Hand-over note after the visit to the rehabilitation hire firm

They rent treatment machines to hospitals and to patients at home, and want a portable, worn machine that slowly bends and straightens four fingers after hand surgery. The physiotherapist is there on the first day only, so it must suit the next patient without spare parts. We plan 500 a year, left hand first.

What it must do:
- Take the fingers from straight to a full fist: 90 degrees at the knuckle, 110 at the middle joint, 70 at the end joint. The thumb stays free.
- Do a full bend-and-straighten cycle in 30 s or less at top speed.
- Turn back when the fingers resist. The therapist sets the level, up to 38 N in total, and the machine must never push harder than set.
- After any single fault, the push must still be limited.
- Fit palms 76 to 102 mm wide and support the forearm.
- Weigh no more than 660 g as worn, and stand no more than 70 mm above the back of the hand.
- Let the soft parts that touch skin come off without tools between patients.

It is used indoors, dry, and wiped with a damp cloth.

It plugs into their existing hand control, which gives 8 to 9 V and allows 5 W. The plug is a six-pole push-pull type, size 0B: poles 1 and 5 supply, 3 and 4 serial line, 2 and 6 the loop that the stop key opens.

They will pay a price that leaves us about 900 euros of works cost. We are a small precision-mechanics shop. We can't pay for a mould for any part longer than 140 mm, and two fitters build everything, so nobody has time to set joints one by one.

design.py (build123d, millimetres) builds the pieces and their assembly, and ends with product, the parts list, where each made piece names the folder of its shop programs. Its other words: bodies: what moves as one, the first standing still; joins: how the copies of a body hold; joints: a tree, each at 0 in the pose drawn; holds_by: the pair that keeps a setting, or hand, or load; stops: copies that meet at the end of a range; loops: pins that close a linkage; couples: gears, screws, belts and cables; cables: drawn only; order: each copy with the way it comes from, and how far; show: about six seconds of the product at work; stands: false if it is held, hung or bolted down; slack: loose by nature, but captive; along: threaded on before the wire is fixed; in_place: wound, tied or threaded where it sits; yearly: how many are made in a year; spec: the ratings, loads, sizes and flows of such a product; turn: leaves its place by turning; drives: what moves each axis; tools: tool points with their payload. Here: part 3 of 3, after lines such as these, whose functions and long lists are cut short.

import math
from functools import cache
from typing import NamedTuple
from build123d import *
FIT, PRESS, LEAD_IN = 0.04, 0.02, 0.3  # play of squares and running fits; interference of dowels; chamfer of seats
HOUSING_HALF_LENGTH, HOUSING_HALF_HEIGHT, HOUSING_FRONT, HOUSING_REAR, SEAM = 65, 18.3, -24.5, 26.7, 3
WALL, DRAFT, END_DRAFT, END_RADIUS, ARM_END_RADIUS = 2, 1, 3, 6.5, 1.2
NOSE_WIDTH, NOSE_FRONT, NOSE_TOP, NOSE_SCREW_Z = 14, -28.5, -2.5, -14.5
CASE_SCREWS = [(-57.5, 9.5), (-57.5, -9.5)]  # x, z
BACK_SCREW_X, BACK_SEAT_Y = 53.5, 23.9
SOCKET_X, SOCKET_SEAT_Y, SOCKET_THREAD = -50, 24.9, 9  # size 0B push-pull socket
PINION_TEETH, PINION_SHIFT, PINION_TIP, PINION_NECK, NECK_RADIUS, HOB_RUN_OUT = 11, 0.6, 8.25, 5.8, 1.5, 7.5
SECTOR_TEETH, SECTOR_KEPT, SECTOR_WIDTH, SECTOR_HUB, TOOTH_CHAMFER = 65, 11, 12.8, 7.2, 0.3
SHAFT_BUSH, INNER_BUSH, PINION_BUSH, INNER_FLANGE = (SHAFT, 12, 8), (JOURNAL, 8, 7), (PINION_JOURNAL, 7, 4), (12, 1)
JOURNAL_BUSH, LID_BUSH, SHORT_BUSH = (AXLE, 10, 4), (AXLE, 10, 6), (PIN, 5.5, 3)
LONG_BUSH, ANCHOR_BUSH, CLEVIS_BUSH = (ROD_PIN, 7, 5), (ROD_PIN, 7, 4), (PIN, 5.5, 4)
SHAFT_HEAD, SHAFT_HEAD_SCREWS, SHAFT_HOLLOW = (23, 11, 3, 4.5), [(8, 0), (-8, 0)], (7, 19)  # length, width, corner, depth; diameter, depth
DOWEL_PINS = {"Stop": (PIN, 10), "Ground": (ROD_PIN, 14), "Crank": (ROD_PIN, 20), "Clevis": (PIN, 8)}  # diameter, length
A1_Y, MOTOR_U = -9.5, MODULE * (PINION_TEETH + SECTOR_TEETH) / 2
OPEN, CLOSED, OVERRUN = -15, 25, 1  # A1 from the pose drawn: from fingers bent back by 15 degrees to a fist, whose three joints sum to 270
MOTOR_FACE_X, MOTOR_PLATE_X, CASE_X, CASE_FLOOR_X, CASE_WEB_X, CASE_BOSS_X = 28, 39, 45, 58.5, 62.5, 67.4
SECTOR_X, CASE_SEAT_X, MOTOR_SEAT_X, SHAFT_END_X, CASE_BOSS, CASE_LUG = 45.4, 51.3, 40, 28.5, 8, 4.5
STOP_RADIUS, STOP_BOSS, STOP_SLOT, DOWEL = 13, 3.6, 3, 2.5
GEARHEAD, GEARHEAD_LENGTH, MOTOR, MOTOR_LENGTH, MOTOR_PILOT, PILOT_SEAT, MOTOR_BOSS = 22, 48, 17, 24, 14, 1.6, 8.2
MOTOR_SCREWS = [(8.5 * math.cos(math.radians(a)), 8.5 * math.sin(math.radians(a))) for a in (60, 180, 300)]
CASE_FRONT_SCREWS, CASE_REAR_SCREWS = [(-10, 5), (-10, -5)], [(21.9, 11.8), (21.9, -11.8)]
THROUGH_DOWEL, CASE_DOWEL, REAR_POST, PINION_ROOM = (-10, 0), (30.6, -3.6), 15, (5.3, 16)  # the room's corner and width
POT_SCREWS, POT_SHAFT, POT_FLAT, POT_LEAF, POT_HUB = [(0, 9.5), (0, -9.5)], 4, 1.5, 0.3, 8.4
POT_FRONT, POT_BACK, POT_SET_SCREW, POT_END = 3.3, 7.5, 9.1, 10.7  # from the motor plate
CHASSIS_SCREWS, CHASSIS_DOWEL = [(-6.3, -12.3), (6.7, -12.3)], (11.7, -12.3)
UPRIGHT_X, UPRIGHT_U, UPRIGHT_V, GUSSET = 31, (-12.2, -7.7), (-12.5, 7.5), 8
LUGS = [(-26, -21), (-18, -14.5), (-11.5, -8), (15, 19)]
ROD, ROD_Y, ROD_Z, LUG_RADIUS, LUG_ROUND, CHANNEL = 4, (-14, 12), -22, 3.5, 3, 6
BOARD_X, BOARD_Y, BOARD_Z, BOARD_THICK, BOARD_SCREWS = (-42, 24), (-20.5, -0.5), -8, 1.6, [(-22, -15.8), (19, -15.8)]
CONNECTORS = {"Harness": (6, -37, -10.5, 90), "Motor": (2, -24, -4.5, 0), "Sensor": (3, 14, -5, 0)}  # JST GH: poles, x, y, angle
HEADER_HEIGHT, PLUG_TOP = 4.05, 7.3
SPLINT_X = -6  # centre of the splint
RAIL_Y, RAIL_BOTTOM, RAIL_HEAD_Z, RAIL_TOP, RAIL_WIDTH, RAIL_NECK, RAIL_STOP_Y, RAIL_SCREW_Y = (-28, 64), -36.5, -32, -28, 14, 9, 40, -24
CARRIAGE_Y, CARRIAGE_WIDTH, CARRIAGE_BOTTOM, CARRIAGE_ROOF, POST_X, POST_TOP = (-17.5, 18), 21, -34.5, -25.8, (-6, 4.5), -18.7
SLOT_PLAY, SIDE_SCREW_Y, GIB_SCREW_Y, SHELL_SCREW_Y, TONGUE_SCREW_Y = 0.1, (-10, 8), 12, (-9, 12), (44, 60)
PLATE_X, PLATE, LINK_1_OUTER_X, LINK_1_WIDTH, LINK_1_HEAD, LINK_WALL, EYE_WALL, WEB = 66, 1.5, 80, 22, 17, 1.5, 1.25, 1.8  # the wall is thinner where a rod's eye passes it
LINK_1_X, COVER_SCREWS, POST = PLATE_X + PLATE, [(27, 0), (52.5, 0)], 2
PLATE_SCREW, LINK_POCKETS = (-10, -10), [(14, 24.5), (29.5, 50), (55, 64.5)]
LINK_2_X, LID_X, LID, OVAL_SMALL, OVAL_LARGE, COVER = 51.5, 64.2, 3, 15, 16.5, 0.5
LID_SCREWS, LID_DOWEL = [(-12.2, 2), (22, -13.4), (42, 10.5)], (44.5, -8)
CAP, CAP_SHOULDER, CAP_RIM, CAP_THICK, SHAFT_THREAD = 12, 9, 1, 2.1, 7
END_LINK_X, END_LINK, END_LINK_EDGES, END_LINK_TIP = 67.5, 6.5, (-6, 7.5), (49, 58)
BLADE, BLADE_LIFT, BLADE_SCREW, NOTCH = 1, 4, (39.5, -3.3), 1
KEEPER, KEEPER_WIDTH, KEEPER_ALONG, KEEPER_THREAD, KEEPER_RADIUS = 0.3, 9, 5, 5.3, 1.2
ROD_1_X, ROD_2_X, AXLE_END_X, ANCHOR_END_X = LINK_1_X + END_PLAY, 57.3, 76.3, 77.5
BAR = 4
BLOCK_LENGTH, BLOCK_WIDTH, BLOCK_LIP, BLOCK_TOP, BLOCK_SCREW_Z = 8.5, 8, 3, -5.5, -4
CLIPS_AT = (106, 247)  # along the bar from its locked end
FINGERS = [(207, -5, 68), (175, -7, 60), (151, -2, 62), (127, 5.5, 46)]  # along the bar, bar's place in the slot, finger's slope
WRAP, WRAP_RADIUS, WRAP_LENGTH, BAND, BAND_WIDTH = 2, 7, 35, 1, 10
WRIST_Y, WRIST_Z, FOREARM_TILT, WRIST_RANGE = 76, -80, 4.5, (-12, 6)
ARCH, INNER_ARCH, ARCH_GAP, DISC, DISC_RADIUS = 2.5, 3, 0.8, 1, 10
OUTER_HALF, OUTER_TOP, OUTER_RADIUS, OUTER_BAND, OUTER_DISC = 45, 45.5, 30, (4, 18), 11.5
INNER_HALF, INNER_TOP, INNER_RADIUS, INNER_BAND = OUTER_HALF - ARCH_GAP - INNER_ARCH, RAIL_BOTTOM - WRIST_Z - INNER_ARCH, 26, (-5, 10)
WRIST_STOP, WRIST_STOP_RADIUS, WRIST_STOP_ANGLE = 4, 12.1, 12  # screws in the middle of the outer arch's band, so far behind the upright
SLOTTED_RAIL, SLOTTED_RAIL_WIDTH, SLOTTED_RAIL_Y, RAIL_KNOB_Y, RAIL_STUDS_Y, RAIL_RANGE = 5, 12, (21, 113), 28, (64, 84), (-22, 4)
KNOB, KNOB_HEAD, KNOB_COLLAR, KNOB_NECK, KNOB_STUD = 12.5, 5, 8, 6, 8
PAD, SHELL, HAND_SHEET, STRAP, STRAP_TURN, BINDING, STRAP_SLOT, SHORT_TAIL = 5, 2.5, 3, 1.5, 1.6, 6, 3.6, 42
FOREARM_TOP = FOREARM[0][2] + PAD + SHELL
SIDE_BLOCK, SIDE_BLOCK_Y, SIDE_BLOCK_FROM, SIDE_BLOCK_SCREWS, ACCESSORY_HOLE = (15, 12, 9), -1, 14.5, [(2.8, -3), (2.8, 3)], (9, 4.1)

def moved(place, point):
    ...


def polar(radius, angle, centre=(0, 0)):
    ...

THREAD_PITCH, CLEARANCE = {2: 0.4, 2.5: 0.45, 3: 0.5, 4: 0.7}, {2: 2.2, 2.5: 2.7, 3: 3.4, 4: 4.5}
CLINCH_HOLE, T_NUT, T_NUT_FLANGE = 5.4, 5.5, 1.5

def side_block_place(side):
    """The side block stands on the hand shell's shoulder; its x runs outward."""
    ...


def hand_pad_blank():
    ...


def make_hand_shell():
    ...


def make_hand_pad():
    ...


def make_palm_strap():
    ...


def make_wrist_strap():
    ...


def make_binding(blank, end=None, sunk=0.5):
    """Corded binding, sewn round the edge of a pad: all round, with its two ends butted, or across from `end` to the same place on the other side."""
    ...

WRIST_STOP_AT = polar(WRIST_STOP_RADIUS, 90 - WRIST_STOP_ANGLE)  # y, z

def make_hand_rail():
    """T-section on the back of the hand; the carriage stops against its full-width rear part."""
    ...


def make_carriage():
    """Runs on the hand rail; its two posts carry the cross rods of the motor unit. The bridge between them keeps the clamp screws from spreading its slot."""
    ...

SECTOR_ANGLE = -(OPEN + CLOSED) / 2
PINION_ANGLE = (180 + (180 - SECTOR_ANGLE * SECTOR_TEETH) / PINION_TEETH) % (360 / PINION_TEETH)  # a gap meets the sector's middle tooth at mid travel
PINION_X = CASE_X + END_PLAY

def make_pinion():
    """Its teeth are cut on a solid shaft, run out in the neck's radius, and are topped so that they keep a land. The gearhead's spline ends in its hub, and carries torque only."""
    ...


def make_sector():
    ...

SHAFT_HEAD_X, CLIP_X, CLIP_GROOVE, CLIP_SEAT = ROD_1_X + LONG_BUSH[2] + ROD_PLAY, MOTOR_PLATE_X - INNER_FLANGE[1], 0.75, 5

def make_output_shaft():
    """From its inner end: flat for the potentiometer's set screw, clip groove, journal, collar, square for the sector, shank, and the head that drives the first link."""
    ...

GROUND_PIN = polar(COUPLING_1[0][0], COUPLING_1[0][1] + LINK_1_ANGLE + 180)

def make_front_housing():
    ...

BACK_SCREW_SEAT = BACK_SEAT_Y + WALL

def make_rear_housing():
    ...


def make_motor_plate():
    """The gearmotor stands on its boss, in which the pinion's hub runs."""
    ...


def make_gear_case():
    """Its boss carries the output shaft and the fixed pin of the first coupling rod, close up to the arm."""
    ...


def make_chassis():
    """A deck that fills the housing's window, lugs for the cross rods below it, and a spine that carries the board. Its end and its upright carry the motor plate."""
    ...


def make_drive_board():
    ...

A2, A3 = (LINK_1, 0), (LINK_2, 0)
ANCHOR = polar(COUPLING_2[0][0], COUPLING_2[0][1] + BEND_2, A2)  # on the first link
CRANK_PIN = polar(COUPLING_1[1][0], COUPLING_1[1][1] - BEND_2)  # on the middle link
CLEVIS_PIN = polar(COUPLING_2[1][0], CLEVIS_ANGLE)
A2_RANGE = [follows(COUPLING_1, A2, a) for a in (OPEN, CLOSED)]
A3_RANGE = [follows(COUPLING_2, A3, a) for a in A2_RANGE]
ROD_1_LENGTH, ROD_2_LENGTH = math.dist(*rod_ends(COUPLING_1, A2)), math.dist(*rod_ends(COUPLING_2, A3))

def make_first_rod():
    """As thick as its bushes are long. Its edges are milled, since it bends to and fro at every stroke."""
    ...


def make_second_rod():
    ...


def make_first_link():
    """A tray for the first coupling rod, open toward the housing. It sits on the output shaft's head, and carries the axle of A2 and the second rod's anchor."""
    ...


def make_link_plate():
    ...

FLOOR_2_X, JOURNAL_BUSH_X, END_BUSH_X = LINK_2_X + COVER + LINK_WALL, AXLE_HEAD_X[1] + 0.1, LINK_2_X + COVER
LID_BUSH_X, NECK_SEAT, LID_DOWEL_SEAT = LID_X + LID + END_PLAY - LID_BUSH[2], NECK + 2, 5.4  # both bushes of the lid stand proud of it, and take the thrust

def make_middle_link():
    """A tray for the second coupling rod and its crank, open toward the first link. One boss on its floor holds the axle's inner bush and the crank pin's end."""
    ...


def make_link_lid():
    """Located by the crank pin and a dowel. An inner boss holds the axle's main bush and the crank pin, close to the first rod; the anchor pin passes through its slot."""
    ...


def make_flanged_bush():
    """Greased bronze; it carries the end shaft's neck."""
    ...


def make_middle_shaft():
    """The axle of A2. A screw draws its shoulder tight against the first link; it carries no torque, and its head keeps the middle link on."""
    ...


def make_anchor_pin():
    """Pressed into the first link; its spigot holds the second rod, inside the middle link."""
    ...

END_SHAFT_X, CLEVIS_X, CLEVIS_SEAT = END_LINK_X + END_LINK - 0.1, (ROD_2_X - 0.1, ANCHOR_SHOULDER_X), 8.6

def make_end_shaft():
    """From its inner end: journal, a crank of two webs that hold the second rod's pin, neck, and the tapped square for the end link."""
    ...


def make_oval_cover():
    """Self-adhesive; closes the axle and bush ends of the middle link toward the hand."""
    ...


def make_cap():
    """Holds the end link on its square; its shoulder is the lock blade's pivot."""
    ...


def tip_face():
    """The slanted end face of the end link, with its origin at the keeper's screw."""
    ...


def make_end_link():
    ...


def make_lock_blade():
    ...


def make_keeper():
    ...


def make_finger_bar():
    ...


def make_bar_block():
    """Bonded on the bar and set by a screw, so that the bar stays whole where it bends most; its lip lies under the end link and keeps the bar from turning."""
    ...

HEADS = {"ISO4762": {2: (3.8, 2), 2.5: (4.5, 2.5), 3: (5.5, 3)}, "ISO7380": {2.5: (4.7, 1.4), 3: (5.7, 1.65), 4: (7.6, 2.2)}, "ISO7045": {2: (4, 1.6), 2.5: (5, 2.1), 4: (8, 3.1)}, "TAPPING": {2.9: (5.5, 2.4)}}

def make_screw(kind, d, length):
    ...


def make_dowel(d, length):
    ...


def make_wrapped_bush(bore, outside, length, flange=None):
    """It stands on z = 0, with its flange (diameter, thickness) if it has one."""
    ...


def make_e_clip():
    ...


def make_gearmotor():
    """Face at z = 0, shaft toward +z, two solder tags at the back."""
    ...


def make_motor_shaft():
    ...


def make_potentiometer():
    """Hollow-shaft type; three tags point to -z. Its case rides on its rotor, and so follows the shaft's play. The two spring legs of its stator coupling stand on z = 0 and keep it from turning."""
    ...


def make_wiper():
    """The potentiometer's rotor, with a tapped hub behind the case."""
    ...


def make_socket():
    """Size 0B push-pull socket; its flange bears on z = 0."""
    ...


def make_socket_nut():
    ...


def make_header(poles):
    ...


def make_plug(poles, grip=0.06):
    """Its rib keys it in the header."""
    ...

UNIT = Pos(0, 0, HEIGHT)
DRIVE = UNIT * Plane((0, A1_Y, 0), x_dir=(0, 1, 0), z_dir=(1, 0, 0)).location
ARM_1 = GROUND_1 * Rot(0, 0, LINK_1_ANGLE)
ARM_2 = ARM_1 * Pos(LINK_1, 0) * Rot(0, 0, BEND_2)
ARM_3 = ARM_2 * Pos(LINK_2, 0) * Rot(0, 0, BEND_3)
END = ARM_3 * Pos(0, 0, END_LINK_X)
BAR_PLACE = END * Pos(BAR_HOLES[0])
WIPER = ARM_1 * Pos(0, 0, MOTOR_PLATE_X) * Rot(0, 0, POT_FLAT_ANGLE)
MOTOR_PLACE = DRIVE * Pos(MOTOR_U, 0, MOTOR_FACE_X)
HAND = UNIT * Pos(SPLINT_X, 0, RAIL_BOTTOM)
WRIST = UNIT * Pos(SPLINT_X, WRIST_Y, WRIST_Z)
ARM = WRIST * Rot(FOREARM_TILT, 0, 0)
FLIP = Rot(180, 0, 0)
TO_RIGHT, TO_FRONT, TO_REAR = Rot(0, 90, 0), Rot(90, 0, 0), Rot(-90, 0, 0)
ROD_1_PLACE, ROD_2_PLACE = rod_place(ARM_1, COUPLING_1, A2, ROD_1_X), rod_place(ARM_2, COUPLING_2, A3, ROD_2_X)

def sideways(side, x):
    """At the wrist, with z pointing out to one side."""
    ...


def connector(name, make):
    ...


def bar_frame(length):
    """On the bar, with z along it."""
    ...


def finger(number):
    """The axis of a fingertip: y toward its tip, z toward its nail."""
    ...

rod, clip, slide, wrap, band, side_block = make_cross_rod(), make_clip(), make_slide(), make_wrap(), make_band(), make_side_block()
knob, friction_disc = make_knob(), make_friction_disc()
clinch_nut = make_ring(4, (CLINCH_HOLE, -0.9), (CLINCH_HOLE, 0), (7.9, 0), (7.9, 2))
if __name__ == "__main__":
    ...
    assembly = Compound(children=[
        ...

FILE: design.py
        *[sideways(side, INNER_HALF) * FLIP * clinch_nut for side in (1, -1)],  # Clinch nut
        *[ARM * Pos(side * (OUTER_HALF - ARCH_GAP / 2), 0) * TO_RIGHT * Pos(0, 0, -DISC / 2) * friction_disc for side in (1, -1)],  # Friction disc
        *[sideways(side, OUTER_HALF + ARCH) * knob for side in (1, -1)],  # Knob
        *[ARM * Pos(side * (OUTER_HALF + ARCH), *WRIST_STOP_AT) * Rot(0, side * 90, 0) * make_screw("ISO7380", WRIST_STOP, 6) for side in (1, -1)],  # Wrist stop screw
        HAND * make_hand_rail(),  # Hand rail-1
        *[WRIST * Pos(0, y - WRIST_Y, INNER_TOP) * FLIP * make_screw("ISO7380", 3, 8) for y in TONGUE_SCREW_Y],  # Tongue screw
        HAND * Pos(0, RAIL_SCREW_Y, RAIL_TOP - RAIL_BOTTOM) * make_screw("ISO7380", 3, 6),  # Stop screw-1
        HAND * make_hand_shell(),  # Hand shell-1
        *[HAND * Pos(0, y, -HAND_SHEET) * FLIP * make_screw("ISO7380", 3, 8) for y in SHELL_SCREW_Y],  # Shell screw
        *[HAND * side_block_place(side) * side_block for side in (1, -1)],  # Side block
        *[HAND * side_block_place(side) * Pos(*p, -HAND_SHEET) * FLIP * make_screw("ISO7380", 2.5, 12) for side in (1, -1) for p in SIDE_BLOCK_SCREWS],  # Block screw
        *[HAND * side_block_place(side) * Pos(SIDE_BLOCK[0] + 2.5, 0, SIDE_BLOCK[2] / 2) * TO_RIGHT * knob for side in (1, -1)],  # Knob
        HAND * make_hand_pad(),  # Hand pad-1
        HAND * make_binding(hand_pad_blank()),  # Hand binding-1
        HAND * make_palm_strap(),  # Palm strap-1
        HAND * make_wrist_strap(),  # Wrist strap-1
        UNIT * make_carriage(),  # Carriage-1
        *[UNIT * Pos(SPLINT_X + RAIL_WIDTH / 2 + 5, y, (RAIL_TOP + RAIL_HEAD_Z) / 2) * TO_RIGHT * make_screw("ISO4762", 3, 5) for y in SIDE_SCREW_Y],  # Clamp screw
        UNIT * Pos(sum(POST_X) / 2, ROD_Y[1] + (ROD - FIT) / 2 + 5, ROD_Z) * TO_REAR * make_screw("ISO4762", 3, 5),  # Clamp screw-3
        UNIT * Pos(SPLINT_X - (RAIL_WIDTH + SLOT_PLAY) / 2 - 4, GIB_SCREW_Y, (RAIL_TOP + RAIL_HEAD_Z) / 2) * TO_RIGHT * FLIP * make_screw("ISO4026", 3, 4),  # Gib screw-1
        UNIT * make_chassis(),  # Chassis-1
        *[UNIT * Pos(LUGS[-1][1], y, ROD_Z) * TO_RIGHT * rod for y in ROD_Y],  # Cross rod
        UNIT * make_front_housing(),  # Front housing-1
        UNIT * make_rear_housing(),  # Rear housing-1
        UNIT * Pos(0, NOSE_FRONT, NOSE_SCREW_Z) * TO_FRONT * make_screw("ISO7045", 4, 16),  # Nose screw-1
        *[UNIT * Pos(x, SEAM + WALL, z) * TO_REAR * make_screw("TAPPING", 2.9, 19) for x, z in CASE_SCREWS],  # Housing screw
        UNIT * Pos(BACK_SCREW_X, BACK_SCREW_SEAT, 0) * TO_REAR * make_screw("ISO7380", 2.5, 6),  # Back screw-1
        UNIT * Pos(SOCKET_X, SOCKET_SEAT_Y, 0) * TO_REAR * make_socket(),  # Socket-1
        UNIT * Pos(SOCKET_X, SOCKET_SEAT_Y - WALL, 0) * TO_FRONT * make_socket_nut(),  # Socket nut-1
        UNIT * Pos(0, 0, BOARD_Z) * make_drive_board(),  # Drive board-1
        *[UNIT * Pos(*p, BOARD_Z + BOARD_THICK) * make_screw("ISO4762", 2, 6) for p in BOARD_SCREWS],  # Board screw
        connector("Harness", make_header),  # Harness header-1
        connector("Harness", make_plug),  # Harness plug-1
        connector("Motor", make_header),  # Motor header-1
        connector("Motor", make_plug),  # Motor plug-1
        connector("Sensor", make_header),  # Sensor header-1
        connector("Sensor", make_plug),  # Sensor plug-1
        DRIVE * Pos(0, 0, MOTOR_PLATE_X) * make_motor_plate(),  # Motor plate-1
        *[DRIVE * Pos(*p, CASE_X - 2.7) * make_screw("ISO4762", 2.5, 10) for p in CHASSIS_SCREWS],  # Chassis screw
        DRIVE * Pos(*CHASSIS_DOWEL, MOTOR_PLATE_X - 4) * make_dowel(DOWEL, 8),  # Chassis dowel-1
        DRIVE * Pos(*THROUGH_DOWEL, MOTOR_PLATE_X - 4) * make_dowel(DOWEL, 14),  # Through dowel-1
        DRIVE * Pos(0, 0, CASE_X) * make_gear_case(),  # Gear case-1
        DRIVE * Pos(*CASE_DOWEL, CASE_X - 4) * make_dowel(DOWEL, 8),  # Case dowel-1
        *[DRIVE * Pos(*p, UPRIGHT_X) * FLIP * make_screw("ISO4762", 2.5, 20) for p in CASE_FRONT_SCREWS],  # Front case screw
        *[DRIVE * Pos(*p, CASE_SEAT_X) * make_screw("ISO4762", 2.5, 10) for p in CASE_REAR_SCREWS],  # Rear case screw
        MOTOR_PLACE * make_gearmotor(),  # Gearmotor-1
        MOTOR_PLACE * Rot(0, 0, PINION_ANGLE) * make_motor_shaft(),  # Gearmotor shaft-1
        *[DRIVE * Pos(MOTOR_U + u, v, MOTOR_SEAT_X) * make_screw("ISO4762", 2, 16) for u, v in MOTOR_SCREWS],  # Motor screw
        DRIVE * Pos(MOTOR_U, 0, PINION_X) * Rot(0, 0, PINION_ANGLE) * make_pinion(),  # Pinion-1
        DRIVE * Pos(MOTOR_U, 0, CASE_FLOOR_X) * make_wrapped_bush(*PINION_BUSH),  # Pinion bush-1
        *[place * make_wrapped_bush(*SHAFT_BUSH) for place in (MOTOR_PLACE * Pos(0, 0, PILOT_SEAT), DRIVE * Pos(0, 0, CASE_BOSS_X - SHAFT_BUSH[2]))],  # Shaft bush
        DRIVE * Pos(0, 0, CLIP_X) * make_wrapped_bush(*INNER_BUSH, INNER_FLANGE),  # Inner bush-1
        DRIVE * Pos(0, 0, MOTOR_PLATE_X) * make_potentiometer(),  # Potentiometer-1
        WIPER * make_wiper(),  # Potentiometer wiper-1
        WIPER * Pos(POT_FLAT + 3, 0, -POT_SET_SCREW) * TO_RIGHT * make_screw("ISO4026", 2, 3),  # Wiper screw-1
        *[DRIVE * Pos(*p, MOTOR_PLATE_X - POT_LEAF) * FLIP * make_screw("ISO4762", 2, 5) for p in POT_SCREWS],  # Sensor screw
        ARM_1 * make_output_shaft(),  # Output shaft-1
        DRIVE * Pos(0, 0, CLIP_X - 0.72) * make_e_clip(),  # Shaft clip-1
        DRIVE * Pos(0, 0, SECTOR_X) * Rot(0, 0, SECTOR_ANGLE) * make_sector(),  # Sector-1
        DRIVE * Pos(*polar(STOP_RADIUS, SECTOR_ANGLE), CASE_X - 2.6) * make_dowel(*DOWEL_PINS["Stop"]),  # Stop pin-1
        DRIVE * Pos(*GROUND_PIN, ROD_1_X + LONG_BUSH[2]) * FLIP * make_dowel(*DOWEL_PINS["Ground"]),  # Ground pin-1
        ARM_1 * Pos(0, 0, LINK_1_X) * make_first_link(),  # First link-1
        *[ARM_1 * Pos(*p, LINK_1_OUTER_X) * make_screw("ISO10642", 3, 8) for p in (*SHAFT_HEAD_SCREWS, A2)],  # Shaft screw
        ARM_1 * Pos(0, 0, PLATE_X) * make_link_plate(),  # Link plate-1
        *[ARM_1 * Pos(*p, PLATE_X) * FLIP * make_screw("ISO7045", 2, 6) for p in COVER_SCREWS],  # Cover screw
        ARM_1 * Pos(*PLATE_SCREW, PLATE_X) * FLIP * make_screw("ISO10642", 2, 6),  # Plate screw-1
        ROD_1_PLACE * make_first_rod(),  # First rod-1
        *[ROD_1_PLACE * Pos(u, 0) * make_wrapped_bush(*LONG_BUSH) for u in (0, ROD_1_LENGTH)],  # Long bush
        ARM_1 * Pos(ANCHOR) * make_anchor_pin(),  # Anchor pin-1
        ARM_1 * Pos(A2) * make_middle_shaft(),  # Middle shaft-1
        ARM_2 * Pos(0, 0, LINK_2_X) * make_middle_link(),  # Middle link-1
        ARM_2 * Pos(0, 0, JOURNAL_BUSH_X) * make_wrapped_bush(*JOURNAL_BUSH),  # Journal bush-1
        ARM_2 * Pos(*CRANK_PIN, ROD_1_X + LONG_BUSH[2]) * FLIP * make_dowel(*DOWEL_PINS["Crank"]),  # Crank pin-1
        ARM_2 * Pos(*LID_DOWEL, LID_X - LID_DOWEL_SEAT) * make_dowel(DOWEL, 8),  # Lid dowel-1
        ARM_2 * Pos(0, 0, LID_X) * make_link_lid(),  # Link lid-1
        *[ARM_2 * Pos(*p, LID_X + LID) * make_screw("ISO10642", 2, 8) for p in LID_SCREWS],  # Lid screw
        ARM_2 * Pos(0, 0, LID_BUSH_X) * make_wrapped_bush(*LID_BUSH),  # Lid bush-1
        ARM_2 * Pos(*A3, LID_X) * make_flanged_bush(),  # Flanged bush-1
        ARM_2 * Pos(0, 0, LINK_2_X) * make_oval_cover(),  # Oval cover-1
        ROD_2_PLACE * make_second_rod(),  # Second rod-1
        ROD_2_PLACE * make_wrapped_bush(*ANCHOR_BUSH),  # Anchor bush-1
        ROD_2_PLACE * Pos(ROD_2_LENGTH, 0) * make_wrapped_bush(*CLEVIS_BUSH),  # Clevis bush-1
        ARM_2 * Pos(*A3, END_BUSH_X) * make_wrapped_bush(*SHORT_BUSH),  # Short bush-1
        ARM_3 * make_end_shaft(),  # End shaft-1
        ARM_3 * Pos(*CLEVIS_PIN, (sum(CLEVIS_X) - DOWEL_PINS["Clevis"][1]) / 2) * make_dowel(*DOWEL_PINS["Clevis"]),  # Clevis pin-1
        END * Pos(0, 0, END_LINK) * make_cap(),  # Cap-1
        END * Pos(0, 0, END_LINK + CAP_THICK) * make_screw("ISO10642", 3, 8),  # Cap screw-1
        END * make_end_link(),  # End link-1
        END * Pos(BLADE_SCREW) * FLIP * make_screw("ISO10642", 2, 8),  # Blade screw-1
        END * Pos(0, 0, END_LINK) * make_lock_blade(),  # Lock blade-1
        END * tip_face().location * make_keeper(),  # Keeper-1
        END * tip_face().location * Pos(0, 0, KEEPER) * make_screw("ISO7045", 2.5, 4),  # Keeper screw-1
        BAR_PLACE * make_finger_bar(),  # Finger bar-1
        BAR_PLACE * make_bar_block(),  # Bar block-1
        BAR_PLACE * Pos(0, -BAR / 2 - 3, BLOCK_SCREW_Z) * TO_FRONT * make_screw("ISO4026", 3, 3),  # Set screw-1
        *[bar_frame(length) * clip for length in CLIPS_AT],  # Clip
        *[finger(k) * Pos(0, 0, WRAP_RADIUS + WRAP) * slide for k in range(len(FINGERS))],  # Slide
        *[finger(k) * wrap for k in range(len(FINGERS))],  # Wrap

        *[finger(k) * band for k in range(len(FINGERS))],  # Band
    ])


# ---------------------------------------------------------------- the product
CREAM, BLACK = "#f1e9cf", "#1d1c1d anodised"
GEARMOTOR = "geared DC motor 22 mm, 6 V 5 W, 1620:1, 3.4 N m, 3.8 N m peak, splined shaft DIN 5480 W6x0.5x30x10"
POTENTIOMETER = "hollow-shaft potentiometer 10 kohm, 4 mm bore, set-screw hub, spring stator coupling"
HEADERS, PLUGS = ([f"{name} {part}" for name in CONNECTORS] for part in ("header", "plug"))
BINDINGS = {"Upper": ["Cuff binding", "Elbow binding"], "Lower": ["Lower binding"], "Hand": ["Hand binding"]}
MOTOR_BACK_X = MOTOR_FACE_X - GEARHEAD_LENGTH - MOTOR_LENGTH
FORE_AND_AFT = [RAIL_SCREW_Y + HEADS["ISO7380"][3][0] / 2 - CARRIAGE_Y[0], RAIL_STOP_Y - 1 - CARRIAGE_Y[1]]
SIDEWAYS = [POST_X[1] - LUGS[-1][0], POST_X[0] - LUGS[-2][1]]
SETTINGS = dict.fromkeys(("splint length", "wrist", "motor fore and aft", "motor sideways"), 0)  # clamped before the motor runs
X = RIGHT = [1, 0, 0]
LEFT, FRONT, REAR, UP, DOWN = [-1, 0, 0], [0, -1, 0], [0, 1, 0], [0, 0, 1], [0, 0, -1]


def made(material, finish, *names, **more):
    return {name: {"folder": name.lower().replace(" ", "_"), "material": material, "finish": finish, **more} for name in names}


def thread(male, d, start, end, centre=(0, 0), pitch=None):
    return {"male": male, "d": d, "pitch": pitch or THREAD_PITCH[d], "from": [*centre, start], "to": [*centre, end]}


def copies(*names):
    return [f"{name}-1" for name in names]


def some(name, first, last):
    return [f"{name}-{k}" for k in range(first, last + 1)]


def at(place, x=0, y=0, z=0):
    return list(moved(place, (x, y, z)))


def way(place):
    return list(Plane(place).z_dir)


def hinge(name, on, moves, point, **more):
    return {"name": name, "type": "hinge", "on": on, "moves": moves, "at": point, "axis": X, **more}


def put(names, side=None, travel=30):
    return {"put": names, "from": side, "travel": travel} if side else {"put": names}


def fitted(piece, inserts, side=RIGHT):
    """Bushes, pins or screws are put into their piece, aside."""
    return {"group": f"{piece} set", "steps": [put([piece]), put(inserts, side)]}


def padded(name, place):
    """The pad is laid in with its binding."""
    return [{"group": f"{name} pad", "steps": [put([f"{name} pad-1"]), {"put": copies(*BINDINGS[name]), "in_place": "wound"}]},
            put([f"@{name} pad"], way(place * TO_REAR) if name == "Lower" else way(place * FLIP), 200 if name == "Lower" else 100)]


def plug_top(name, offset=(0, 0)):
    _, x, y, _ = CONNECTORS[name]
    return (x + offset[0], y + offset[1], BOARD_Z + BOARD_THICK + PLUG_TOP), (0, 0, -1)


def curl(angle, turns, seconds):
    """In a full fist the fingertips turn their slides round the bar, the index finger furthest."""
    return {"move": {**SETTINGS, "A1": angle, **{f"finger {k}": turn for k, turn in enumerate(turns, 1)}}, "seconds": seconds}


def cable(d, finish, *points):
    return {"d": d, "finish": finish, "through": [["motor unit", at(UNIT, *point), list(direction)] for point, direction in points]}


product = {
    "name": "Portable hand motion machine",
    "yearly": 500,
    "stands": False,  # it is worn
    "pieces": {
        # Pads, straps, wraps and bands are cut flat and take their curves on the wearer; their process sheets form them
        **made("ABS", "white plastic", "Forearm shell"),
        **made("PC", "white plastic", "Spine"),
        **made("copolyester", "white plastic", "Hand shell"),
        **made("foam", "#9d9a9b fabric", "Upper pad", "Lower pad", "Hand pad"),  # cloth-faced foam laminate
        **made("fabric", "#8f8a84 fabric", "Front strap", "Rear strap", "Palm strap", "Wrist strap"),  # hook-and-loop webbing
        **made("aluminium 7075-T6", BLACK, "Slotted rail", threads=[thread(False, 4, SLOTTED_RAIL, 0, (0, RAIL_KNOB_Y))]),
        **made("aluminium 7075-T6", BLACK, "Outer arch", "Inner arch"),
        **made("rubber NBR", "black rubber", "Friction disc"),
        **made("aluminium 6061-T6", BLACK, "Rail head", "Hand rail", "Side block", "Carriage"),
        **made("steel C45", "blackened steel", "Cross rod"),
        **made("ABS", CREAM + " plastic", "Front housing", "Rear housing"),
        **made("aluminium 6061-T6", CREAM + " paint", "Chassis"),
        **made("aluminium 7075-T6", CREAM + " paint", "First link", "Middle link", "Link lid"),
        **made("aluminium 6061-T6", "aluminium", "Motor plate"),
        **made("aluminium 7075-T6", "polished aluminium", "Link plate"),
        **made("aluminium 7075-T6", "aluminium", "Gear case", "End link"),
        **made("aluminium 6061-T6", "#e8492c anodised", "Bar block"),
        **made("case-hardening steel 16MnCr5", "steel", "Pinion", "Sector", "Anchor pin", "Middle shaft"),
        **made("alloy steel 42CrMo4", "nickel", "Output shaft", "End shaft", "Second rod"),
        **made("alloy steel 42CrMo4", "blackened steel", "First rod"),
        **made("phosphor bronze", "bronze", "Flanged bush"),
        **made("stainless steel 303", "stainless steel", "Cap"),
        **made("stainless steel 304", "stainless steel", "Lock blade"),
        **made("stainless spring steel 301", "stainless steel", "Keeper", flexible=True),
        **made("stainless steel 420", "polished stainless steel", "Finger bar"),
        **made("PC", "#6fb59c plastic", "Oval cover"),
        **made("TPE", "#f0552d plastic", "Clip"),
        **made("acetal (POM)", "white plastic", "Slide"),
        **made("fabric", "#45408c fabric", "Wrap"),
        **made("fabric", "#e9e4e4 fabric", "Band"),
        **made("FR4", "green", "Drive board"),
        **{name: {"bought": "corded edge binding 6 mm, by the metre", "material": "foam", "finish": "#7cc4bd fabric"} for pad in BINDINGS for name in BINDINGS[pad]},
        **{name: {"bought": "thumb knob 12.5 mm with stud M4x8", "material": "PA6", "finish": "black plastic", "grams": 2, "threads": [thread(True, 4, 0, -KNOB_STUD)]} for name in ("Rail knob", "Knob")},
        "Flush nut": {"bought": "knurled flanged insert nut M4", "material": "stainless steel 304", "finish": "stainless steel", "threads": [thread(False, 4, SHELL - 0.2, -T_NUT_FLANGE)]},
        "Gearmotor": {"bought": GEARMOTOR, "material": "steel", "finish": "steel", "grams": 107, "threads": [thread(False, 2, 0, -5, p) for p in MOTOR_SCREWS]},
        "Gearmotor shaft": {"bought": GEARMOTOR, "material": "steel", "finish": "steel", "grams": 3},
        "Potentiometer": {"bought": POTENTIOMETER, "material": "PBT-GF30", "finish": "blue plastic", "grams": 2},
        "Potentiometer wiper": {"bought": POTENTIOMETER, "material": "aluminium 6061-T6", "finish": "aluminium", "grams": 0.6,
                                "threads": [{"male": False, "d": 2, "pitch": THREAD_PITCH[2], "from": [POT_HUB / 2, 0, -POT_SET_SCREW], "to": [POT_SHAFT / 2, 0, -POT_SET_SCREW]}]},
        "Socket": {"bought": "push-pull panel socket size 0B, 6 poles, 2.5 A", "material": "brass", "finish": "chrome", "grams": 5, "threads": [thread(True, SOCKET_THREAD, 0, -8, pitch=0.6)]},
        "Socket nut": {"bought": "panel nut M9x0.6", "material": "brass", "finish": "chrome", "threads": [thread(False, SOCKET_THREAD, 0, 2, pitch=0.6)]},
        **{f"{name} header": {"bought": f"JST GH header, {poles} poles, 1 A", "material": "PA6", "finish": "ivory plastic"} for name, (poles, *_) in CONNECTORS.items()},
        **{f"{name} plug": {"bought": f"JST GH keyed plug, {poles} poles, 1 A", "material": "PA6", "finish": "white plastic"} for name, (poles, *_) in CONNECTORS.items()},
        **{name: {"bought": "PTFE-lined wrapped bush ISO 3547 {}x{}x{}".format(*size), "material": "steel", "finish": "bronze"}
           for name, size in (("Shaft bush", SHAFT_BUSH), ("Pinion bush", PINION_BUSH), ("Journal bush", JOURNAL_BUSH), ("Lid bush", LID_BUSH),
                              ("Long bush", LONG_BUSH), ("Anchor bush", ANCHOR_BUSH), ("Clevis bush", CLEVIS_BUSH), ("Short bush", SHORT_BUSH))},
        "Inner bush": {"bought": "PTFE-lined wrapped flanged bush ISO 3547 {}x{}x{}, flange {}x{}".format(*INNER_BUSH, *INNER_FLANGE), "material": "steel", "finish": "bronze"},
        **{f"{name} pin": {"bought": f"hardened dowel pin ISO 8734 {d}x{length}, ground to h6", "material": "bearing steel 100Cr6", "finish": "steel"} for name, (d, length) in DOWEL_PINS.items()},
        **{name: {"bought": size, "finish": "stainless steel"} for name, size in {"Blade screw": "ISO10642 M2x8", "Block screw": "ISO7380 M2.5x12"}.items()},
        # The clinch nuts are of the hardened type, for sheet up to 90 HRB
        **{name: {"bought": size} for name, size in {
            "Guide stud": "ISO4026 M4x6", "Head screw": "ISO10642 M2.5x6", "Tongue screw": "ISO7380 M3x8", "Clinch nut": "CLINCH M4", "Wrist stop screw": "ISO7380 M4x6", "Wiper screw": "ISO4026 M2x3",
            "Stop screw": "ISO7380 M3x6", "Shell screw": "ISO7380 M3x8", "Gib screw": "ISO4026 M3x4", "Clamp screw": "ISO4762 M3x5", "Nose screw": "ISO7045 M4x16",
            "Housing screw": "TAPPING 2.9x19", "Back screw": "ISO7380 M2.5x6", "Board screw": "ISO4762 M2x6", "Chassis screw": "ISO4762 M2.5x10", "Chassis dowel": "ISO2338 2.5x8",
            "Through dowel": "ISO2338 2.5x14", "Case dowel": "ISO2338 2.5x8", "Front case screw": "ISO4762 M2.5x20", "Rear case screw": "ISO4762 M2.5x10", "Motor screw": "ISO4762 M2x16",
            "Sensor screw": "ISO4762 M2x5", "Shaft clip": "DIN6799 5", "Shaft screw": "ISO10642 M3x8", "Plate screw": "ISO10642 M2x6", "Cover screw": "ISO7045 M2x6",
            "Lid screw": "ISO10642 M2x8", "Lid dowel": "ISO2338 2.5x8", "Cap screw": "ISO10642 M3x8", "Keeper screw": "ISO7045 M2.5x4", "Set screw": "ISO4026 M3x3"}.items()},
    },
    "bodies": {
        "forearm": copies("Forearm shell", "Spine", "Upper pad", "Lower pad", "Cuff binding", "Elbow binding", "Lower binding", "Front strap", "Rear strap", "Guide stud", "Rail knob") + some("Flush nut", 1, 2),
        "wrist frame": copies("Slotted rail", "Rail head", "Outer arch", "Knob") + some("Head screw", 1, 2) + some("Wrist stop screw", 1, 2) + some("Friction disc", 1, 2),
        "hand": copies("Inner arch", "Hand rail", "Stop screw", "Hand shell", "Hand pad", "Hand binding", "Palm strap", "Wrist strap") + some("Clinch nut", 1, 2)
        + some("Knob", 2, 5) + some("Tongue screw", 1, 2) + some("Shell screw", 1, 2) + some("Side block", 1, 2) + some("Block screw", 1, 4),
        "carriage": copies("Carriage", "Gib screw") + some("Clamp screw", 1, 3),
        "motor unit": copies("Chassis", "Front housing", "Rear housing", "Nose screw", "Back screw", "Socket", "Socket nut", "Drive board", "Motor plate", "Chassis dowel", "Through dowel", "Case dowel",
                             "Gear case", "Gearmotor", "Inner bush", "Potentiometer", "Pinion bush", "Ground pin", *HEADERS, *PLUGS) + some("Motor screw", 1, 3)
        + [c for name in ("Cross rod", "Housing screw", "Board screw", "Chassis screw", "Front case screw", "Rear case screw", "Shaft bush", "Sensor screw") for c in some(name, 1, 2)],
        "pinion": copies("Pinion", "Gearmotor shaft"),
        "first link": copies("First link", "Output shaft", "Shaft clip", "Sector", "Stop pin", "Potentiometer wiper", "Wiper screw", "Link plate", "Plate screw", "Anchor pin", "Middle shaft")
        + some("Shaft screw", 1, 3) + some("Cover screw", 1, 2),
        "first rod": copies("First rod") + some("Long bush", 1, 2),
        "middle link": copies("Middle link", "Journal bush", "Crank pin", "Lid dowel", "Link lid", "Lid bush", "Flanged bush", "Oval cover", "Short bush") + some("Lid screw", 1, 3),
        "second rod": copies("Second rod", "Anchor bush", "Clevis bush"),
        "end link": copies("End link", "End shaft", "Clevis pin", "Cap", "Cap screw", "Blade screw", "Keeper", "Keeper screw", "Finger bar", "Bar block", "Set screw") + some("Clip", 1, 2),
        "lock blade": ["Lock blade-1"],
        **{f"finger {k}": [f"Slide-{k}", f"Wrap-{k}", f"Band-{k}"] for k in range(1, 5)},
    },
    "joins": [
        ["Spine-1", "Forearm shell-1", "glue"],
        ["Upper pad-1", "Forearm shell-1", "glue"], ["Hand pad-1", "Hand shell-1", "glue"],  # the pads cling to self-adhesive hook tape, so that they can be changed
        ["Lower pad-1", "Front strap-1", "sew"], ["Lower pad-1", "Rear strap-1", "sew"],
        *[[f"{name}-1", f"{pad} pad-1", "sew"] for pad in BINDINGS for name in BINDINGS[pad]],
        # Each strap is threaded through both slots, and closes on itself by hook and loop at either end
        *[[f"{name} strap-1", f"{shell} shell-1", "tie"] for name, shell in (("Front", "Forearm"), ("Rear", "Forearm"), ("Palm", "Hand"), ("Wrist", "Hand"))],
        *[[f"Flush nut-{k}", "Forearm shell-1", "press"] for k in (1, 2)], *[[f"Clinch nut-{k}", "Inner arch-1", "press"] for k in (1, 2)],
        *[[f"Friction disc-{k}", "Outer arch-1", "glue"] for k in (1, 2)], *[[f"Cross rod-{k}", "Chassis-1", "press"] for k in (1, 2)],
        *[[part, piece, "press"] for piece, parts in {
            "Motor plate-1": copies("Chassis dowel", "Through dowel", "Case dowel", "Shaft bush", "Inner bush"), "Gear case-1": ["Shaft bush-2", "Pinion bush-1", "Ground pin-1"],
            "Output shaft-1": ["Sector-1"], "Sector-1": ["Stop pin-1"], "First link-1": copies("Anchor pin", "Middle shaft"),
            "First rod-1": some("Long bush", 1, 2), "Second rod-1": copies("Anchor bush", "Clevis bush"), "Middle link-1": copies("Journal bush", "Short bush", "Crank pin", "Lid dowel"),
            "Link lid-1": copies("Lid bush", "Flanged bush", "Crank pin"), "End shaft-1": copies("Clevis pin", "End link")}.items() for part in parts],
        ["Oval cover-1", "Middle link-1", "glue"], ["Bar block-1", "Finger bar-1", "glue"],
        *[[f"Clip-{k}", "Finger bar-1", "press"] for k in (1, 2)],
        # Each band is threaded through its slide and closes on itself; it clings to its wrap by hook and loop
        *[[f"Band-{k}", f"Wrap-{k}", "sew"] for k in range(1, 5)], *[[f"Band-{k}", f"Slide-{k}", "tie"] for k in range(1, 5)],
        *[[f"{name}-1", "Drive board-1", "solder"] for name in HEADERS],
        *[[f"{plug}-1", f"{header}-1", "press"] for plug, header in zip(PLUGS, HEADERS)],  # the plugs latch in their headers
    ],
    "joints": [
        {"name": "splint length", "type": "slide", "on": "forearm", "moves": "wrist frame", "at": at(ARM, 0, RAIL_STUDS_Y[0], FOREARM_TOP), "axis": list(Plane(ARM).y_dir), "range": RAIL_RANGE,
         "holds_by": ["Rail knob-1", "Slotted rail-1"]},
        {"name": "wrist", "type": "hinge", "on": "wrist frame", "moves": "hand", "at": at(WRIST), "axis": X, "range": WRIST_RANGE, "holds_by": ["Knob-2", "Outer arch-1"]},
        {"name": "motor fore and aft", "type": "slide", "on": "hand", "moves": "carriage", "at": at(HAND, z=5), "axis": [0, 1, 0], "range": FORE_AND_AFT, "holds_by": ["Clamp screw-1", "Hand rail-1"]},
        {"name": "motor sideways", "type": "slide", "on": "carriage", "moves": "motor unit", "at": at(UNIT, 0, ROD_Y[1], ROD_Z), "axis": X, "range": SIDEWAYS, "holds_by": ["Clamp screw-3", "Cross rod-2"]},
        hinge("A1", "motor unit", "first link", at(ARM_1, z=PLATE_X), range=[OPEN, CLOSED], after=SETTINGS),
        hinge("A2", "first link", "middle link", at(ARM_2, z=PLATE_X), range=A2_RANGE),
        hinge("A3", "middle link", "end link", at(ARM_3, z=PLATE_X), range=A3_RANGE),
        hinge("pinion", "motor unit", "pinion", at(DRIVE, MOTOR_U, 0, CASE_X)),
        hinge("first rod", "motor unit", "first rod", at(ROD_1_PLACE, z=LONG_BUSH[2] / 2)),
        hinge("second rod", "first link", "second rod", at(ROD_2_PLACE, z=ANCHOR_BUSH[2] / 2)),
        hinge("bar lock", "end link", "lock blade", at(END, z=END_LINK), range=[-BLADE_LIFT, 0], holds_by=["Keeper-1", "Lock blade-1"]),
        # The slides also run along the bar between the clips, and across it in their slots
        *[{"name": f"finger {k}", "type": "hinge", "on": "end link", "moves": f"finger {k}", "at": at(bar_frame(length)), "axis": list(Plane(bar_frame(length)).z_dir), "slack": True}
          for k, (length, *_) in enumerate(FINGERS, 1)],
    ],
    "stops": [
        *[{"joint": "splint length", "at": a, "between": [stud, "Slotted rail-1"]} for a, stud in zip(RAIL_RANGE, ("Guide stud-1", "Rail knob-1"))],
        *[{"joint": "wrist", "at": a, "between": ["Wrist stop screw-1", "Inner arch-1"]} for a in WRIST_RANGE],
        *[{"joint": "motor fore and aft", "at": a, "between": ["Carriage-1", stop]} for a, stop in zip(FORE_AND_AFT, ("Stop screw-1", "Hand rail-1"))],
        *[{"joint": "motor sideways", "at": a, "between": ["Chassis-1", "Carriage-1"]} for a in SIDEWAYS],
        *[{"joint": "bar lock", "at": a, "between": ["Lock blade-1", "Blade screw-1"]} for a in (-BLADE_LIFT, 0)],
    ],
    "loops": [
        {"between": ["first rod", "middle link"], "at": at(ROD_1_PLACE, ROD_1_LENGTH, 0, LONG_BUSH[2] / 2), "axis": X},
        {"between": ["second rod", "end link"], "at": at(ROD_2_PLACE, ROD_2_LENGTH, 0, CLEVIS_BUSH[2] / 2), "axis": X},
    ],
    "couples": [{"follows": "pinion", "drive": "A1", "ratio": -SECTOR_TEETH / PINION_TEETH, "between": ["Pinion-1", "Sector-1"]}],
    # Gearhead 3.4 N m rated and 3.8 peak, times 65/11 at 90% for the mesh and the bushes. 3 degrees a second makes the fastest cycle of 27 s, at 4790 rpm of the motor.
    # The bar's lever at A1 stays within 235 to 295 mm in the first hole, and 410 to 460 in the sixth. With friction, 38 N in the first hole asks 13 N m; the board allows 14.
    "drives": [{"joint": "A1", "by": ["Gearmotor-1", "Gearmotor shaft-1"], "rated": 18.1, "peak": 20.2, "speed": 3}],
    "tools": [{"on": "Finger bar-1", "at": at(bar_frame(FINGERS[1][0])), "payload_kg": 3.87}],  # the highest reversal level, 38 N
    # Supply: 8 to 9 V, 0.7 A at most, from the hand control (two 9 V batteries or a class II wall unit), by socket poles 1 and 5, the harness, J1 and the resettable fuse F1 of 0.75 A.
    # 3.3 V, 15 mA: regulator U1 on the drive board, for the controller U2 and the potentiometer.
    # Motor: by pulse width at 100 kHz from the bridge U3, J2 and the red and black leads; 0.39 A at the highest reversal level, 0.53 A at the gearhead's rated torque.
    # Reversal: U3 mirrors the motor's current into R1, in the off time too. U2 reverses at the current that the set force asks at that angle with the bar in the first hole,
    # where the lever is shortest. No hole is set or assumed: in any other the bar reverses under the set force, in the sixth at 0.6 of it.
    # U2 also reverses when the potentiometer stands still under power for 2 s, which is longer than the gears take to cross their play.
    # Back-up: the 3.3 V rail and R1 fix U3's own limit at 0.41 A, or 14 N m at A1, whatever U2 does.
    # Potentiometer: 3.3 V, wiper and ground by J3 and the three-core lead, to the controller's converter.
    # Stop key: in the hand control; it opens the loop from pole 2 to pole 6, which feeds the bridge. Poles 3 and 4 carry the serial line. There is no brake.
    "cables": [
        *[cable(d, colour, ((SOCKET_X + 1.6 * k, SOCKET_SEAT_Y - 16, 0), (0, -1, 0)), ((SOCKET_X - 3 + 1.6 * k, -5, -2), (-0.3, -1, 0)), ((SOCKET_X - 4 + 1.6 * k, -14 + k, 4), (0.3, -0.3, 1)),
                ((-43, -12 + 2 * k, 10.5), (1, 0.2, 0)), plug_top("Harness", (0, 2.5 * k)))
          for k, d, colour in ((-1, 0.9, "red PVC"), (0, 1.6, "grey PVC"), (1, 0.9, "black PVC"))],
        *[cable(0.9, colour, ((MOTOR_BACK_X - 2, A1_Y + MOTOR_U - 3, z), (-1, -0.6, 0)), ((MOTOR_BACK_X - 2, 1, 7 + z / 4), (0.5, -1, 0.3)), ((-29, -4 + z / 6, 8 + z / 4), (1, 0, -0.1)), plug_top("Motor", (z / 6, 0)))
          for z, colour in ((4, "red PVC"), (-4, "black PVC"))],
        cable(1.5, "grey PVC", ((MOTOR_PLATE_X - POT_BACK - 2, A1_Y - 5.5, 0), (-1, 0, 0.3)), ((19, -11, 7), (-1, 0.6, 0.3)), plug_top("Sensor")),
    ],
    # All screws of the gear case, the arm and the arches, the guide stud and the gib screw are set with threadlocker. Gears, spline and bronze bush are greased.
    # The rods time the links, and the arm comes off by its two shaft screws.
    "order": [
        put(["Forearm shell-1"]), put(["Spine-1"], way(ARM)), put(some("Flush nut", 1, 2), way(ARM * FLIP)), put(["Guide stud-1"], way(ARM)),
        {"group": "splint frame", "steps": [
            put(["Inner arch-1"]), put(["Clinch nut-1"], LEFT, 10), put(["Clinch nut-2"], RIGHT, 10), put(["Hand rail-1"], UP), put(some("Tongue screw", 1, 2), DOWN),
            {"group": "hand shell", "steps": [put(["Hand shell-1"]), *[step for k, side in ((1, 1), (2, -1)) for step in (
                put([f"Side block-{k}"], way(HAND * side_block_place(side))), put(some("Block screw", 2 * k - 1, 2 * k), way(HAND * side_block_place(side) * FLIP), 12),
                put([f"Knob-{k + 3}"], way(HAND * side_block_place(side) * TO_RIGHT)))]]},
            put(["@hand shell"], DOWN, 60), put(some("Shell screw", 1, 2), DOWN),
            {"group": "outer arch", "steps": [put(["Outer arch-1"]), put(["Rail head-1"], way(ARM)), put(some("Head screw", 1, 2), way(ARM * FLIP)),
                                              put(["Slotted rail-1"], way(ARM * FLIP)), put(["Knob-1"], way(ARM)), put(["Friction disc-1"], LEFT, 10), put(["Friction disc-2"], RIGHT, 10)]},
            put(["@outer arch"], UP, 80), put(["Wrist stop screw-1"], RIGHT), put(["Wrist stop screw-2"], LEFT), put(["Knob-2"], RIGHT), put(["Knob-3"], LEFT),
            put(["Carriage-1"], FRONT, 60), put(["Stop screw-1"], UP), put(["Gib screw-1"], LEFT, 12), put(some("Clamp screw", 1, 2), RIGHT), put(["Clamp screw-3"], REAR, 12)]},
        put(["@splint frame"], way(ARM), 100), put(["Rail knob-1"], way(ARM)),
        {"group": "motor unit", "steps": [
            put(["Motor plate-1"]), put(["Shaft bush-1", "Inner bush-1", "Chassis dowel-1"], LEFT), put(["Through dowel-1", "Case dowel-1"], RIGHT),
            put(["Gearmotor-1", "Gearmotor shaft-1"], LEFT), put(some("Motor screw", 1, 3), RIGHT), put(["Chassis-1"], LEFT, 70), put(some("Chassis screw", 1, 2), RIGHT), put(["Pinion-1"], RIGHT),
            {"group": "gear case", "steps": [put(["Gear case-1"]), put(["Shaft bush-2", "Pinion bush-1", "Ground pin-1"], RIGHT), put(["Output shaft-1"], RIGHT, 60),
                                             fitted("Sector-1", ["Stop pin-1"], LEFT), put(["@Sector-1 set"], LEFT, 40)]},
            # The case closes on its dowels with the sector free to turn into mesh. The clip then holds the shaft against the inner bush, and the set screw clamps the wiper on its flat
            put(["@gear case"], RIGHT, 60), put(some("Rear case screw", 1, 2), RIGHT, 40), put(some("Front case screw", 1, 2), LEFT, 25), put(["Shaft clip-1"], UP),
            put(["Potentiometer-1", "Potentiometer wiper-1"], LEFT, 12), put(some("Sensor screw", 1, 2), LEFT, 15), put(["Wiper screw-1"], UP),
            {"group": "board", "steps": [put(["Drive board-1"]), put(copies(*HEADERS), UP)]}, put(["@board"], UP, 40), put(some("Board screw", 1, 2), UP),
            # The harness comes soldered to its socket, and is plugged in while the front is open
            {"group": "rear housing", "steps": [put(["Rear housing-1"]), put(["Socket-1"], REAR), put(["Socket nut-1"], FRONT)]}, put(["@rear housing"], REAR, 40), put(["Back screw-1"], REAR),
            put(copies(*PLUGS), UP), put(["Front housing-1"], FRONT, 60), put(["Nose screw-1"], FRONT), put(some("Housing screw", 1, 2), REAR, 40),
            {"group": "arm", "steps": [
                put(["First link-1"]), put(["Anchor pin-1"], LEFT), fitted("First rod-1", some("Long bush", 1, 2)), put(["@First rod-1 set"], LEFT),
                put(["Link plate-1"], LEFT), put(["Plate screw-1", *some("Cover screw", 1, 2)], LEFT),
                {"group": "middle link", "steps": [
                    put(["Middle link-1"]), put(copies("Journal bush", "Short bush", "Crank pin", "Lid dowel"), RIGHT),
                    {"group": "crank", "steps": [put(["End shaft-1"]), fitted("Second rod-1", copies("Anchor bush", "Clevis bush")), put(["@Second rod-1 set"], way(ROD_2_PLACE * Rot(0, -90, 0))), put(["Clevis pin-1"], LEFT)]},
                    put(["@crank"], RIGHT), fitted("Link lid-1", copies("Lid bush", "Flanged bush")), put(["@Link lid-1 set"], RIGHT), put(some("Lid screw", 1, 3), RIGHT)]},
                put(["@middle link"], LEFT, 40), put(["Middle shaft-1"], LEFT), put(["Shaft screw-3"], RIGHT), put(["Oval cover-1"], LEFT),
                fitted("End link-1", ["Blade screw-1"], LEFT), put(["@End link-1 set"], RIGHT)]},
            put(["@arm"], RIGHT, 40), put(some("Shaft screw", 1, 2), RIGHT)]},
        put(["@motor unit"], UP, 150), {"put": ["Cross rod-1"], "path": [[44.5, 0, 0], [0, ROD_Y[1] - ROD_Y[0], 0], [70, 0, 0]]}, put(["Cross rod-2"], RIGHT, 70),
        *[step for name, place in (("Upper", ARM), ("Hand", HAND)) for step in padded(name, place)],
        *[{"put": [f"{name} strap-1"], "in_place": "threaded"} for name in ("Front", "Rear", "Palm", "Wrist")], *padded("Lower", ARM),
        {"group": "bar", "steps": [
            put(["Finger bar-1"]), put(["Bar block-1"], RIGHT), put(["Set screw-1"], way(BAR_PLACE * TO_FRONT), 12), {"put": ["Clip-1"], "along": "Finger bar-1"},
            *[step for k in (4, 3, 2, 1) for step in ({"put": [f"Slide-{k}"], "along": "Finger bar-1"}, {"put": [f"Band-{k}"], "in_place": "threaded"}, put([f"Wrap-{k}"], way(finger(k - 1) * TO_REAR), 40))],
            {"put": ["Clip-2"], "along": "Finger bar-1"}]},
        {"put": ["@bar"], "path": [[-11, 0, 0], [0, -120, -60]]},
        {**put(["Lock blade-1"], RIGHT), "turn": {"at": at(END), "axis": X, "angle": 0.5 - BLADE_LIFT}}, put(["Cap-1"], RIGHT), put(["Cap screw-1"], RIGHT),
        put(["Keeper-1"], way(END * tip_face().location)), put(["Keeper screw-1"], way(END * tip_face().location)),
    ],
    "show": [curl(OPEN, [0] * 4, 1.3), curl(12, [-15] * 4, 2), curl(CLOSED, [-80, -65, -60, -48], 1.2), curl(12, [-15] * 4, 0.8), curl(0, [0] * 4, 0.9)],
    "spec": {"grams": 660, "volts": 9, "watts": 5, "loads": [{"on": "Finger bar-1", "newtons": 38, "way": way(END * TO_FRONT), "at": at(bar_frame(FINGERS[1][0]))}]},
}
